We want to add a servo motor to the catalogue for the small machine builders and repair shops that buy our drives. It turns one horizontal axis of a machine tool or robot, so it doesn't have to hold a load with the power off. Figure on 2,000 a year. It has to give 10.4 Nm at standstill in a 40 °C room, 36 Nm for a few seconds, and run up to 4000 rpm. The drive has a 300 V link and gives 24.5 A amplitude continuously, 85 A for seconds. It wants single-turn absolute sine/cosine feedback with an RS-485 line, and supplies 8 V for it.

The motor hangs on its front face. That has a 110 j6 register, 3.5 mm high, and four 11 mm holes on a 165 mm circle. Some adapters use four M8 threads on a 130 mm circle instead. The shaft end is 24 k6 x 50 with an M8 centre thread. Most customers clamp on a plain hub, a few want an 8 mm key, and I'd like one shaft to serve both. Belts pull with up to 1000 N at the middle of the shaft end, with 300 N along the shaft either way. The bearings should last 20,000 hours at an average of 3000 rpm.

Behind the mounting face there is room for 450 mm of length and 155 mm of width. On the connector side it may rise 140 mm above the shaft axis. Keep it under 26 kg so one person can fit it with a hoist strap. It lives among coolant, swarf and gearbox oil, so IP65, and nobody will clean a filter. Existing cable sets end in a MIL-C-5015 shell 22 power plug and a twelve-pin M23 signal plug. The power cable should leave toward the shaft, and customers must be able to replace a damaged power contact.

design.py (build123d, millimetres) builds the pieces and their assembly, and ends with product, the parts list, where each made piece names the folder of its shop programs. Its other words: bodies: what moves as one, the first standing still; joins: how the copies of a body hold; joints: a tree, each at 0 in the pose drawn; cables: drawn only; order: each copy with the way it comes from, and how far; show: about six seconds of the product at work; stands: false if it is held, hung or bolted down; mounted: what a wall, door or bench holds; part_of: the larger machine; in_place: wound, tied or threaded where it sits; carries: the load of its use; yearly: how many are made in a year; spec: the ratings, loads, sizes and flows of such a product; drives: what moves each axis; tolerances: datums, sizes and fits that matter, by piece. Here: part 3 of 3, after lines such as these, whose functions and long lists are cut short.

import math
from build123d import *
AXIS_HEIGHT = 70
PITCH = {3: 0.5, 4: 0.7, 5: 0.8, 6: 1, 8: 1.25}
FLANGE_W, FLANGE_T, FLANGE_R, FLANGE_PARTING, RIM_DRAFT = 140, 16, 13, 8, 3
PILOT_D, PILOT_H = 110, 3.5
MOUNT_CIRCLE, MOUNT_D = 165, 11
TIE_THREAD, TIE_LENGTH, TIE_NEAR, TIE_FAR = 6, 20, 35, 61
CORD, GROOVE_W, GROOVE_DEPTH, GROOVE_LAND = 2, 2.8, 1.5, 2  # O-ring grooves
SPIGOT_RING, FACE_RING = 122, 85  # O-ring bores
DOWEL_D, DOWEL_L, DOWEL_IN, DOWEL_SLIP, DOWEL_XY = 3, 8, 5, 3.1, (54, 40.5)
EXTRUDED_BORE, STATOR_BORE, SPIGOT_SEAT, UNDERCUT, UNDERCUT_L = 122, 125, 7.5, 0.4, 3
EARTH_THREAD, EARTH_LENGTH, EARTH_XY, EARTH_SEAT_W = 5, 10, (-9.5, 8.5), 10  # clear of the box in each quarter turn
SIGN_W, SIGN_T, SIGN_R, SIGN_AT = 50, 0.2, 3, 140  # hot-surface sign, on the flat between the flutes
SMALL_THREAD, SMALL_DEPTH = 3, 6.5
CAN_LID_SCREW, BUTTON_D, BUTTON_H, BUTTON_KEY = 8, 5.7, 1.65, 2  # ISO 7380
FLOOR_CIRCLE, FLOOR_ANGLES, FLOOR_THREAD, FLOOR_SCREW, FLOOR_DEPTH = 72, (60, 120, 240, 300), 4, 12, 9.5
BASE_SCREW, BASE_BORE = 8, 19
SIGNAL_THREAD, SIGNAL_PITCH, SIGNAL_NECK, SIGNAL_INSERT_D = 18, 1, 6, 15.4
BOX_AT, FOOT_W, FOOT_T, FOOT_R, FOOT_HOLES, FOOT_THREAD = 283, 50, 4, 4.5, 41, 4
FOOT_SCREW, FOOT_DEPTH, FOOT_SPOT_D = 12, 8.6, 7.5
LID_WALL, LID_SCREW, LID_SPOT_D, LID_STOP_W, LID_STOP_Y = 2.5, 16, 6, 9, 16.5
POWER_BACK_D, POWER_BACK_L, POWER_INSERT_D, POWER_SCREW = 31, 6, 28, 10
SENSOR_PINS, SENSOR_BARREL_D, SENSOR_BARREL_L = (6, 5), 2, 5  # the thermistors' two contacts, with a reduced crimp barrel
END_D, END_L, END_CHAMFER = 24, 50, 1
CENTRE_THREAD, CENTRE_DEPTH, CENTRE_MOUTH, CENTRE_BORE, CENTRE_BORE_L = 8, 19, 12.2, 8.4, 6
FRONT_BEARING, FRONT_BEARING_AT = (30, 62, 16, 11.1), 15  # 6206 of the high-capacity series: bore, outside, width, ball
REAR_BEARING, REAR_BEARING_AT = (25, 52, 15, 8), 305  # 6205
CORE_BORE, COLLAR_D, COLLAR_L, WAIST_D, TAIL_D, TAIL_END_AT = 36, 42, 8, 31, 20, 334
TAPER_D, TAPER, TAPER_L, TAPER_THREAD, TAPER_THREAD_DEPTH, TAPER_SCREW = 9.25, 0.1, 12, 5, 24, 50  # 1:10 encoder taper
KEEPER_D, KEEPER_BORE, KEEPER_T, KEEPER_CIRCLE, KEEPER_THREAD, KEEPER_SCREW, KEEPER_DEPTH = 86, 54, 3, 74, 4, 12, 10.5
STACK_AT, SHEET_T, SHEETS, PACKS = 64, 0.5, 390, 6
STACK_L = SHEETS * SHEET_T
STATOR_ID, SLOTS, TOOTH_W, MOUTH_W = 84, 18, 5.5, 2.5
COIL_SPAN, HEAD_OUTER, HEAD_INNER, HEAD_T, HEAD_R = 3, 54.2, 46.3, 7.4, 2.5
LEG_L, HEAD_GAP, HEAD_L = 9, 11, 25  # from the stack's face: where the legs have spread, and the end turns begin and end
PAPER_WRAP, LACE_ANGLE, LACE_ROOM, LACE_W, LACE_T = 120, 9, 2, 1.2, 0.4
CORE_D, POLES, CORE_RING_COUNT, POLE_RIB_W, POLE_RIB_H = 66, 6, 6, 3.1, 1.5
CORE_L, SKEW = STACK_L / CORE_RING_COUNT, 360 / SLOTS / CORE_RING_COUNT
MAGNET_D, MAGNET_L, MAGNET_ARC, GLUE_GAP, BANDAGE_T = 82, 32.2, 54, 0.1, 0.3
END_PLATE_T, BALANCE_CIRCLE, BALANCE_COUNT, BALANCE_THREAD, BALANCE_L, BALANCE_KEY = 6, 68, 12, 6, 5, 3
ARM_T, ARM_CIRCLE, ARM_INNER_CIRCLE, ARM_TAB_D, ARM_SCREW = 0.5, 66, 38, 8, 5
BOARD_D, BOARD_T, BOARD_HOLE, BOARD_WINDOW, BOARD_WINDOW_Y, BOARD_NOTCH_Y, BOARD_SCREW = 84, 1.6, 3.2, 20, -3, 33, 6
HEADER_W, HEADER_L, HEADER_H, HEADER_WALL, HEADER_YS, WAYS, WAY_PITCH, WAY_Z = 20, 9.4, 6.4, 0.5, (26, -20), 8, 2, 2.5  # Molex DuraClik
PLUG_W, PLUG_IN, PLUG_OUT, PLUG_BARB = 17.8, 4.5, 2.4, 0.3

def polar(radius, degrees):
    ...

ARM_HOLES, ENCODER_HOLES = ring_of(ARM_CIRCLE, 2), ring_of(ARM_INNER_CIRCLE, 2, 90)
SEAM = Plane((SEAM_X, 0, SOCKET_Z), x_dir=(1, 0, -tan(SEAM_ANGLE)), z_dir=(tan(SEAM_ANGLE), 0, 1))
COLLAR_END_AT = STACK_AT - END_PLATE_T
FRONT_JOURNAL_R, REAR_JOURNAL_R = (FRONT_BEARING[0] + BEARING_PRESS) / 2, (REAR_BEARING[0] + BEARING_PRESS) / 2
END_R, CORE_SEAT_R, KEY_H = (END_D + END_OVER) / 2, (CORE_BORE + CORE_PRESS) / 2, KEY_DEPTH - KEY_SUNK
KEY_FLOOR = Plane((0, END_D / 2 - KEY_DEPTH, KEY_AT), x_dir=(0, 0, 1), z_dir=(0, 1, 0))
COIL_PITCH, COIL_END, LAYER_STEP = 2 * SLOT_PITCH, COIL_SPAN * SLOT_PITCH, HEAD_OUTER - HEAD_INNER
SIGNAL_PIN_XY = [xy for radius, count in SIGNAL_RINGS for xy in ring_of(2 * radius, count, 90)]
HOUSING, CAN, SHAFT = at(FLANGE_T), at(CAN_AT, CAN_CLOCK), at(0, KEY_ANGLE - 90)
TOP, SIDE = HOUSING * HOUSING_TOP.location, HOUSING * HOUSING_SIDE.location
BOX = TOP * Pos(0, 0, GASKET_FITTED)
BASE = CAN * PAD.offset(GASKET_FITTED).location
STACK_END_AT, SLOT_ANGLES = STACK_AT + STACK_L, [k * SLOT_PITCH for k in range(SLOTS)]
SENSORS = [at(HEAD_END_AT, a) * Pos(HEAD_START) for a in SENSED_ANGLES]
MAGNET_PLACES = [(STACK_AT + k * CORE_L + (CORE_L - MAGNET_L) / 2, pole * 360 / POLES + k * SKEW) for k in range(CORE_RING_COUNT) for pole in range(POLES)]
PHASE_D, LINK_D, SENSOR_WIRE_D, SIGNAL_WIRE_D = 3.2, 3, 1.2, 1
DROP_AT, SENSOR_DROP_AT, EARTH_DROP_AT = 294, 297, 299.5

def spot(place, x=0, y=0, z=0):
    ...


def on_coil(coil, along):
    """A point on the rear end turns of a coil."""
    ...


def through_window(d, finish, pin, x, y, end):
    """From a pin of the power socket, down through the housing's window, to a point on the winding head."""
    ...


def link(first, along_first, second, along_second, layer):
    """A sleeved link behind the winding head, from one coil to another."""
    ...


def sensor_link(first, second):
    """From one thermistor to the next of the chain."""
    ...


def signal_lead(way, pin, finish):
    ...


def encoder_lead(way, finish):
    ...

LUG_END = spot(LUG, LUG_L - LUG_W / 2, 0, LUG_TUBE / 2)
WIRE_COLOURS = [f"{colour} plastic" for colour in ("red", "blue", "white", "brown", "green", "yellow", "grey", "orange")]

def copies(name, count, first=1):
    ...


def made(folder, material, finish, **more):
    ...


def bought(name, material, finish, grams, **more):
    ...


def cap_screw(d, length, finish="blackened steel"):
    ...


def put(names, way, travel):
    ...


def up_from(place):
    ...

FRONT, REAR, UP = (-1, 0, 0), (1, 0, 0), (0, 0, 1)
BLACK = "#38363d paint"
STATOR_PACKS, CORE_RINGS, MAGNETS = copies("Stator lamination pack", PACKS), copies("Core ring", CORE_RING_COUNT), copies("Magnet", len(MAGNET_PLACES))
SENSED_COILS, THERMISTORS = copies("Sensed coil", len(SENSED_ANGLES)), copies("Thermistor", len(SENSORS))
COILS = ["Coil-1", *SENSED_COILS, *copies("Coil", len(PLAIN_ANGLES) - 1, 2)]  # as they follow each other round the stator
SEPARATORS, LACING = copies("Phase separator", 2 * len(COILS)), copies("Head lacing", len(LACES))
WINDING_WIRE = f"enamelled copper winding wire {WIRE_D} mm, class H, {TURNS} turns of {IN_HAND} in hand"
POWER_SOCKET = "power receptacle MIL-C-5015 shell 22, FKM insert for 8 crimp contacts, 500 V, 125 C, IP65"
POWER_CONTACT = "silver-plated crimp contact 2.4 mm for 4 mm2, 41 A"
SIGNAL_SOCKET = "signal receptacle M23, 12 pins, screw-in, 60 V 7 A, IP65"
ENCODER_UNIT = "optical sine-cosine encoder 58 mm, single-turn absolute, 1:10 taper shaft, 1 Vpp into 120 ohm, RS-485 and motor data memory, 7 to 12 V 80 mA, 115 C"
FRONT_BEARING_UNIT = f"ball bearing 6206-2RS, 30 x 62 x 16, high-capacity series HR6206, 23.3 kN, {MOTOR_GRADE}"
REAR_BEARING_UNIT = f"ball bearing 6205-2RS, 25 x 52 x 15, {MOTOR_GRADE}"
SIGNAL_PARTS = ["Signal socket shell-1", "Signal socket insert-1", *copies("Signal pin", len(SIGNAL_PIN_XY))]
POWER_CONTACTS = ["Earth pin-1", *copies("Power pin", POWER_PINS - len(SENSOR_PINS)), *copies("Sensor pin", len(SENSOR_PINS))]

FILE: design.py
product = {
    "name": "AC servo motor, 140 mm flange, 4000 rpm",
    "yearly": 2000,
    "pieces": {
        "Front flange": made("front_flange", "aluminium A356", "aluminium"),  # only its face is bare; the rim is painted black
        "Housing": made("housing", "aluminium 6063-T6", BLACK),
        "Rear shield": made("rear_shield", "aluminium A356", BLACK),
        "Encoder housing": made("encoder_housing", "aluminium A356", BLACK),
        "Encoder lid": made("encoder_lid", "structural steel S355", BLACK),  # stiff enough to press its gasket of 70 Shore A between the four screws
        "Connector box": made("connector_box", "aluminium A380", BLACK),
        "Box lid": made("box_lid", "aluminium A380", BLACK),
        "Socket base": made("socket_base", "aluminium A380", BLACK),
        "Rating plate": made("rating_plate", "aluminium 5052-H32", "#4a4950 anodised aluminium"),
        "Foot gasket": made("foot_gasket", "rubber FKM", "black rubber"),
        "Box lid gasket": made("box_lid_gasket", "rubber FKM", "black rubber"),
        "Socket gasket": made("socket_gasket", "rubber FKM", "black rubber"),
        "Base gasket": made("base_gasket", "rubber FKM", "black rubber"),
        "Signal gasket": made("signal_gasket", "rubber FKM", "black rubber"),
        "Encoder lid gasket": made("encoder_lid_gasket", "rubber FKM", "black rubber"),
        "Shaft": made("shaft", "steel C45", "bright steel"),
        "Filler key": made("filler_key", "steel C45", "bright steel"),
        "Core ring": made("core_ring", "sintered steel", "steel"),
        # Liner, wedge and separator are of DMD: polyester film between two resin-filled polyester fleeces, class F (155 C)
        "Slot liner": made("slot_liner", "PET", "white plastic"),
        "Slot wedge": made("slot_wedge", "PET", "white plastic", flexible=True),  # its legs spring against the liner
        "Phase separator": made("phase_separator", "PET", "white plastic"),
        "Rotor end plate": made("rotor_end_plate", "stainless steel 304", "stainless steel"),
        "Bearing keeper": made("bearing_keeper", "structural steel S355", "zinc steel"),
        "Torque arm": made("torque_arm", "stainless spring steel 301", "stainless steel"),
        "Feedback board": made("feedback_board", "FR4", "green"),
        # The packs are no catalogue part: they are stamped to this drawing, in the maker's own die
        "Stator lamination pack": bought(f"interlocked pack of {SHEETS // PACKS} stator laminations {STATOR_BORE} x {STATOR_ID}, {SLOTS} slots, M400-50A", "electrical steel", "steel", 955),
        "Coil": bought(WINDING_WIRE, "copper", "copper", 330),
        "Sensed coil": bought(WINDING_WIRE, "copper", "copper", 330),
        "Head lacing": bought(f"polyester lacing tape {LACE_W} x {LACE_T}, class F", "polyester", "white plastic", 0.04),
        "Thermistor": bought("bead of a triple winding thermistor PTC 145 C, DIN 44082, sleeved", "plastic", "blue plastic", 0.5),
        "Magnet": bought(f"ferrite arc magnet Y30H-2, 0.4 T, 320 kA/m, unmagnetised, R{MAGNET_D / 2:g} x R{CORE_D / 2 + GLUE_GAP:g} x {MAGNET_L}, {MAGNET_ARC} degrees", "ferrite", "dark grey", 43.5),
        "Bandage": bought(f"glass fibre banding tape in epoxy, {BANDAGE_T} thick", "glass fibre", "#d8d2a8 plastic", 30),
        "Front bearing inner ring": bought(FRONT_BEARING_UNIT, "bearing steel", "bright steel", 60),
        "Front bearing outer ring": bought(FRONT_BEARING_UNIT, "bearing steel", "bright steel", 140),
        "Rear bearing inner ring": bought(REAR_BEARING_UNIT, "bearing steel", "bright steel", 40),
        "Rear bearing outer ring": bought(REAR_BEARING_UNIT, "bearing steel", "bright steel", 90),
        "Circlip": bought("shaft circlip DIN 471 30 x 1.5, groove 28.6 x 1.6", "spring steel", "blackened spring steel", 3.2),
        "Wave washer": bought("wave spring washer for bearing 6205, 51.6 x 43.5 x 0.6, free height 3.9, 100 N at 2.4", "spring steel", "bright steel", 2.85, flexible=True),
        "Shaft seal": bought("rotary shaft seal 30 x 52 x 7, type A, FKM", "rubber FKM", "#7a3b32 rubber", 20),
        "Spigot O-ring": {"bought": f"ORING {SPIGOT_RING}x{CORD}", "material": "rubber FKM"},
        "Face O-ring": {"bought": f"ORING {FACE_RING}x{CORD}", "material": "rubber FKM"},
        "Bearing O-ring": {"bought": f"ORING {REAR_BEARING[1]}x{CORD}", "material": "rubber FKM"},
        "Encoder body": bought(ENCODER_UNIT, "aluminium", "aluminium", 200, threads=[
            {"male": False, "d": SMALL_THREAD, "pitch": PITCH[SMALL_THREAD], "from": [x, y, 0], "to": [x, y, SMALL_DEPTH]} for x, y in ENCODER_HOLES]),
        "Encoder shaft": bought(ENCODER_UNIT, "stainless steel", "stainless steel", 45),
        "Board header": bought("board header Molex DuraClik 502352-0800, 8 ways, 3 A, 125 C", "plastic", "white plastic", 1),
        "Lead plug": bought("crimp plug Molex DuraClik ISL 560123-0800, 8 ways, 3 A, 125 C", "plastic", "white plastic", 0.6),
        "Power socket shell": bought(POWER_SOCKET, "aluminium, nickel plated", "nickel", 22),
        "Power socket insert": bought(POWER_SOCKET, "rubber FKM", "dark grey rubber", 17),
        "Power pin": bought(POWER_CONTACT, "brass", "silver", 1.6),
        "Sensor pin": bought("silver-plated crimp contact 2.4 mm, reduced barrel for 0.2 to 0.5 mm2", "brass", "silver", 1.3),
        "Earth pin": bought(f"{POWER_CONTACT}, leading", "brass", "silver", 1.7),
        "Signal socket shell": bought(SIGNAL_SOCKET, "brass, nickel plated", "nickel", 13, threads=[
            {"male": True, "d": SIGNAL_THREAD, "pitch": SIGNAL_PITCH, "from": [0, 0, 0], "to": [0, 0, -SIGNAL_NECK]}]),
        "Signal socket insert": bought(SIGNAL_SOCKET, "plastic", "black plastic", 2),
        "Signal pin": bought(SIGNAL_SOCKET, "brass", "gold", 0.2),
        "Earth lug": bought("bare ring terminal 4 mm2, M5", "copper, tinned", "tin", 1.5),
        "Earth lock washer": bought("spring lock washer M5, DIN 7980, square section, 5.1 x 8.8 x 1.6", "zinc steel", "zinc steel", 0.42),
        "Lead grommet": bought("silicone grommet for a 20 mm hole, 20 x 15, 3 mm panel", "silicone", "black rubber", 2.2, flexible=True),
        "Drive rivet": bought("grooved pin 2 x 4, round head, steel, ISO 8746", "mild steel", "zinc steel", 0.15),
        "Warning sign": bought(f"self-adhesive warning sign, hot surface, ISO 7010 W017, side {SIGN_W}, laminated polyester, oil resistant, 150 C", "polyester", "yellow plastic", 0.3),
        "Dowel": {"bought": f"ISO2338 {DOWEL_D}x{DOWEL_L}"},
        "Balance screw": {"bought": f"ISO4026 M{BALANCE_THREAD}x{BALANCE_L}"},
        "Flange screw": cap_screw(TIE_THREAD, TIE_LENGTH),
        "Shield screw": cap_screw(TIE_THREAD, TIE_LENGTH),
        "Keeper screw": cap_screw(KEEPER_THREAD, KEEPER_SCREW),
        "Foot screw": cap_screw(FOOT_THREAD, FOOT_SCREW),
        "Encoder housing screw": cap_screw(FLOOR_THREAD, FLOOR_SCREW),
        "Earth screw": cap_screw(EARTH_THREAD, EARTH_LENGTH, "zinc steel"),
        "Taper screw": cap_screw(TAPER_THREAD, TAPER_SCREW),
        "Box lid screw": cap_screw(SMALL_THREAD, LID_SCREW),
        "Socket screw": cap_screw(SMALL_THREAD, POWER_SCREW),
        "Base screw": cap_screw(SMALL_THREAD, BASE_SCREW),
        "Encoder lid screw": {"bought": f"ISO7380 M{SMALL_THREAD}x{CAN_LID_SCREW}", "finish": "blackened steel"},
        "Torque arm screw": cap_screw(SMALL_THREAD, ARM_SCREW, "zinc steel"),
        "Board screw": cap_screw(SMALL_THREAD, BOARD_SCREW, "zinc steel"),
    },
    "bodies": {
        "frame": ["Housing-1"],
        "rotor": ["Shaft-1", "Filler key-1", *CORE_RINGS, *copies("Rotor end plate", 2), *MAGNETS, "Bandage-1", *copies("Balance screw", 2),
                  "Front bearing inner ring-1", "Rear bearing inner ring-1", "Circlip-1", "Encoder shaft-1", "Taper screw-1"],
    },
    "joins": [
        *[[a, b, "weld"] for a, b in zip(STATOR_PACKS, STATOR_PACKS[1:])],  # TIG, along the six grooves
        *[[pack, "Housing-1", "press"] for pack in STATOR_PACKS],  # shrunk in at 200 C, where the bore has grown by 0.5
        *[[liner, STATOR_PACKS[PACKS // 2], "glue"] for liner in copies("Slot liner", SLOTS)],  # impregnating resin, here and in the next three lines
        *[[f"{name}-{(2 * k + side) % SLOTS + 1}", coil, "glue"] for k, coil in enumerate(COILS) for side in (0, COIL_SPAN) for name in ("Slot liner", "Slot wedge")],
        *[[paper, coil, "glue"] for paper, coil in zip(SEPARATORS, 2 * COILS)],
        *[[sensor, coil, "glue"] for sensor, coil in zip(THERMISTORS, SENSED_COILS)],
        *[[loop, coil, "tie"] for loop, coil in zip(LACING, 2 * COILS)],
        *[[part, "Shaft-1", "press"] for part in (*CORE_RINGS, *copies("Rotor end plate", 2))],  # shrunk on one at a time at 250 C, with 0.045 of play or more on the ground seat
        *[[part, "Shaft-1", "press"] for part in ("Front bearing inner ring-1", "Rear bearing inner ring-1", "Filler key-1")],
        ["Filler key-1", "Shaft-1", "glue"],  # retaining compound
        # Thread locker, on what turns or could work loose inside. The screws of the earth lug, the connector box, its lid and its socket go in dry.
        *[[f"Balance screw-{k}", f"Rotor end plate-{k}", "glue"] for k in (1, 2)],
        ["Taper screw-1", "Shaft-1", "glue"],
        *[[screw, "Front flange-1", "glue"] for screw in copies("Keeper screw", 4)],  # thread locker, 1.5 N m
        ["Signal socket shell-1", "Socket base-1", "glue"],  # high-strength thread locker, against the plug's coupling nut
        *[[magnet, CORE_RINGS[k // POLES], "glue"] for k, magnet in enumerate(MAGNETS)],
        *[["Bandage-1", part, "glue"] for part in (*MAGNETS, *copies("Rotor end plate", 2))],
        *[[contact, "Power socket insert-1", "snap"] for contact in POWER_CONTACTS],
        ["Lead grommet-1", "Housing-1", "snap"],
        ["Circlip-1", "Shaft-1", "snap"],
        ["Shaft seal-1", "Front flange-1", "press"],
        ["Spigot O-ring-1", "Front flange-1", "press"], ["Spigot O-ring-2", "Rear shield-1", "press"],  # only stretched into their grooves
        ["Dowel-1", "Housing-1", "press"], ["Dowel-2", "Housing-1", "press"], ["Dowel-3", "Rear shield-1", "press"],
        *[[rivet, "Housing-1", "press"] for rivet in copies("Drive rivet", 2)],
        ["Warning sign-1", "Housing-1", "glue"],  # its own adhesive
        *[[f"Board header-{k}", "Feedback board-1", "solder"] for k in (1, 2)],
        *[[f"Lead plug-{k}", f"Board header-{k}", "snap"] for k in (1, 2)],
    ],
    "tolerances": {  # about the sizes as drawn
        "Front flange": {"features": [{"at": [PILOT_D / 2, 0, -PILOT_H / 2], "size": [-0.009, 0.013]}]},  # pilot, j6; the lathe holds 0.023, so every one is gauged
        "Shaft": {"features": [
            {"at": [END_R, 0, -END_L / 2], "size": [-0.008, 0.005]},  # shaft end, k6
            {"at": [FRONT_JOURNAL_R, 0, FRONT_BEARING_AT + FRONT_BEARING[2] / 2], "size": [-0.008, 0.001]},  # k5
            {"at": [REAR_JOURNAL_R, 0, REAR_BEARING_AT + REAR_BEARING[2] / 2], "size": [-0.008, 0.001]},  # k5
            {"at": [CORE_SEAT_R, 0, STACK_AT + STACK_L / 2], "size": [-0.006, 0.01]}]},  # core seat, r6
        "Core ring": {"features": [{"at": [CORE_BORE / 2, 0, CORE_L / 2], "size": "H7"}]},
    },

    "joints": [{"name": "shaft", "type": "hinge", "on": "frame", "moves": "rotor", "at": [0, 0, AXIS_HEIGHT], "axis": [1, 0, 0]}],
    "drives": [{"joint": "shaft", "by": ["Coil-1", "Magnet-1"], "rated": 10.4, "peak": 36, "speed": 24000, "brake": False}],
    # Motor rail: three phases from the external drive's 300 V link; amplitude 24.5 A at standstill (17.3 A rms) and 85 A (60 A rms) for seconds at the peak.
    # Power socket, 41 A crimp contacts, 4 mm2 leads through the grommet to the winding head; three coils in series a phase, star point. Fuses and current limit lie in the drive.
    # At 10.4 N m the winding loses 220 W; on its flange in a 40 C room the housing then has 90 C and the magnets 100 C, where it gives 0.44 N m per ampere.
    # At 4000 rpm it asks for 275 V between lines at most.
    # Earth: the leading pin of the power socket, 4 mm2, lug, lock washer and screw on a milled seat of the housing.
    # Thermistors: one in each phase, in series, on 0.25 mm2 leads and the two sensor pins of the power socket to the drive's temperature input. The two brake pins beside them stay empty.
    # Feedback rail: 8 V, 0.08 A from the drive; signal socket, plug 1, the feedback board's protection and filter, plug 2, encoder.
    # The encoder drives sine, cosine and its RS-485 pair itself; they return through the same plugs. The stop circuit lies in the drive.
    # Pins 1 to 8 of both plugs: red 8 V, blue 0 V, white and brown cosine, green and yellow sine, grey and orange RS-485.
    "cables": [
        through_window(PHASE_D, "red plastic", 0, DROP_AT, 4, on_coil(1, 44)),
        through_window(PHASE_D, "black plastic", 2, DROP_AT, 0, on_coil(2, 11.5)),
        through_window(PHASE_D, "blue plastic", 3, DROP_AT, -4.7, on_coil(3, 15)),
        *[link(k, COIL_END - 5, k + 3, 15, 1 - k % 2) for k in range(1, 7)],
        *[link(k, COIL_END, k + 1, COIL_END - 15, 0) for k in (7, 8)],
        through_window(SENSOR_WIRE_D, "white plastic", SENSOR_PINS[0], SENSOR_DROP_AT, SENSOR_WIRE_D, spot(SENSORS[0], -SENSOR_WIRE_D / 2)),
        *[sensor_link(first, second) for first, second in zip(SENSORS, SENSORS[1:])],
        through_window(SENSOR_WIRE_D, "white plastic", SENSOR_PINS[1], SENSOR_DROP_AT, -SENSOR_WIRE_D, spot(SENSORS[-1], SENSOR_WIRE_D / 2)),
        through_window(PHASE_D, "green plastic", 1, EARTH_DROP_AT, LUG_END.Y, LUG_END),
        *[signal_lead(way, pin, WIRE_COLOURS[way]) for way, pin in enumerate(sorted(SIGNAL_PIN_XY[1:WAYS + 1]))],
        *[encoder_lead(way, WIRE_COLOURS[way]) for way in range(WAYS)],
    ],
    "order": [
        {"group": "rotor", "steps": [
            {"put": ["Shaft-1"]},
            put("Filler key-1", up_from(SHAFT * KEY_FLOOR.location), 10),
            *[put(disc, REAR, TAIL_END_AT - COLLAR_END_AT + 5) for disc in ("Rotor end plate-1", *CORE_RINGS, "Rotor end plate-2")],
            *[put(magnet, (0, *polar(1, angle)), 15) for magnet, (_, angle) in zip(MAGNETS, MAGNET_PLACES)],
            {"put": ["Bandage-1"], "in_place": "wound"},
            # Cured, magnetised, then balanced in both end plates to ISO 21940 G2.5 (46 g mm). A screw gives 25 g mm; each plate takes as many as it needs.
            put("Balance screw-1", FRONT, 15),
            put("Balance screw-2", REAR, 15)]},
        {"group": "drive end", "steps": [
            {"put": ["Front flange-1"]},
            put(["Front bearing outer ring-1", "Front bearing inner ring-1"], REAR, 25),
            put("Bearing keeper-1", REAR, 10),
            put(copies("Keeper screw", 4), REAR, 20),
            put("Spigot O-ring-1", REAR, 25),
            put("@rotor", REAR, 100),
            put("Circlip-1", FRONT, 70)]},
        {"group": "shield", "steps": [
            {"put": ["Rear shield-1"]},
            put("Wave washer-1", FRONT, 30),
            put("Bearing O-ring-1", FRONT, 20),
            put("Spigot O-ring-2", FRONT, 20),
            put("Dowel-3", REAR, 15)]},
        {"group": "encoder", "steps": [
            {"put": ["Encoder body-1", "Encoder shaft-1"]},
            put("Torque arm-1", FRONT, 30),
            put(copies("Torque arm screw", 2), FRONT, 30)]},
        {"group": "board", "steps": [
            {"put": ["Feedback board-1"]},
            put(copies("Board header", 2), REAR, 10)]},
        {"group": "signal socket", "steps": [
            {"put": ["Socket base-1"]},
            put("Signal gasket-1", up_from(BASE), 10),
            put(SIGNAL_PARTS, up_from(BASE), 20)]},
        {"put": STATOR_PACKS[:1]},
        *[put(pack, REAR, 10) for pack in STATOR_PACKS[1:]],
        put(copies("Slot liner", SLOTS), REAR, STACK_L + 10),
        *[{"put": [coil], "in_place": "wound"} for coil in COILS],
        {"put": copies("Slot wedge", SLOTS), "in_place": "threaded"},  # drawn through the slots in one stroke with the coils, before the end turns are formed over them
        put(SEPARATORS[:len(COILS)], FRONT, 20),
        put(SEPARATORS[len(COILS):], REAR, 20),
        put(THERMISTORS, REAR, 15),
        {"put": LACING, "in_place": "tied"},
        # The contacts are crimped on; the stator is dipped in class H resin, baked and flash tested at 1.8 kV.
        put("Housing-1", REAR, STACK_END_AT + HEAD_L),
        put("Lead grommet-1", UP, 15),  # folded to pass the window
        put("Dowel-1", FRONT, 15),
        put("Dowel-2", REAR, 15),
        put("@drive end", FRONT, TAIL_END_AT),
        put(copies("Flange screw", 8), FRONT, 40),
        put(["Rear bearing outer ring-1", "Rear bearing inner ring-1"], REAR, 35),
        put("@shield", REAR, 40),
        put(copies("Shield screw", 8), REAR, 45),
        put("Shaft seal-1", FRONT, 70),
        put("Earth lug-1", UP, 10),
        put("Earth lock washer-1", UP, 10),
        put("Earth screw-1", UP, 15),
        put("Foot gasket-1", UP, 15),
        put("Connector box-1", UP, 20),
        put(copies("Foot screw", 4), UP, 70),
        put("Socket gasket-1", FRONT, 10),
        put(["Power socket shell-1", "Power socket insert-1"], FRONT, 20),
        put(copies("Socket screw", 4), FRONT, 35),
        put(POWER_CONTACTS, REAR, 75),  # on their leads, through the open seam; they come out the same way
        put("Box lid gasket-1", up_from(BOX * SEAM.location), 10),
        put("Box lid-1", up_from(BOX * SEAM.location), 15),
        put(copies("Box lid screw", 2), up_from(BOX * SEAM.location), 35),
        put("Face O-ring-1", REAR, 10),
        put("Encoder housing-1", REAR, 15),
        put(copies("Encoder housing screw", 4), REAR, 80),
        put("@encoder", REAR, 85),
        put("Taper screw-1", REAR, 95),
        put(copies("Torque arm screw", 2, 3), REAR, 70),
        put("@board", REAR, 25),
        put(copies("Board screw", 3), REAR, 30),
        put("Base gasket-1", up_from(BASE), 10),
        put("@signal socket", up_from(BASE), 15),
        put(copies("Base screw", 4), up_from(BASE), 25),
        {"put": copies("Lead plug", 2), "path": [list(up_from(BASE) * (PLUG_IN + 1)), [25, 0, 0]]},
        put("Encoder lid gasket-1", REAR, 10),
        put("Encoder lid-1", REAR, 10),
        put(copies("Encoder lid screw", 4), REAR, 15),
        put("Rating plate-1", up_from(SIDE), 10),
        put(copies("Drive rivet", 2), up_from(SIDE), 10),
        put("Warning sign-1", up_from(SIDE), 10),
    ],
    "show": [{"move": {"shaft": 720}, "seconds": 2.5}, {"move": {"shaft": 810}, "seconds": 0.7}, {"move": {"shaft": 900}, "seconds": 0.7}, {"move": {"shaft": 0}, "seconds": 2}],
    "carries": [{"on": ["Shaft-1"], "newtons": 1000}],
    "stands": False,
    "mounted": ["Front flange-1"],
    "part_of": "machine tool or robot axis",
    "spec": {
        "grams": 23000, "size": [452, FLANGE_W, 195], "volts": 300, "ip": 65,
        "mates": [["Front flange-1", f"PCD {MOUNT_CIRCLE}"], ["Shaft-1", f"M{CENTRE_THREAD}"]],
        "loads": [{"on": "Shaft-1", "newtons": 300, "way": [1, 0, 0], "at": [-END_L, 0, AXIS_HEIGHT]}, {"joint": "shaft", "newton_metres": 36}],
    },
}
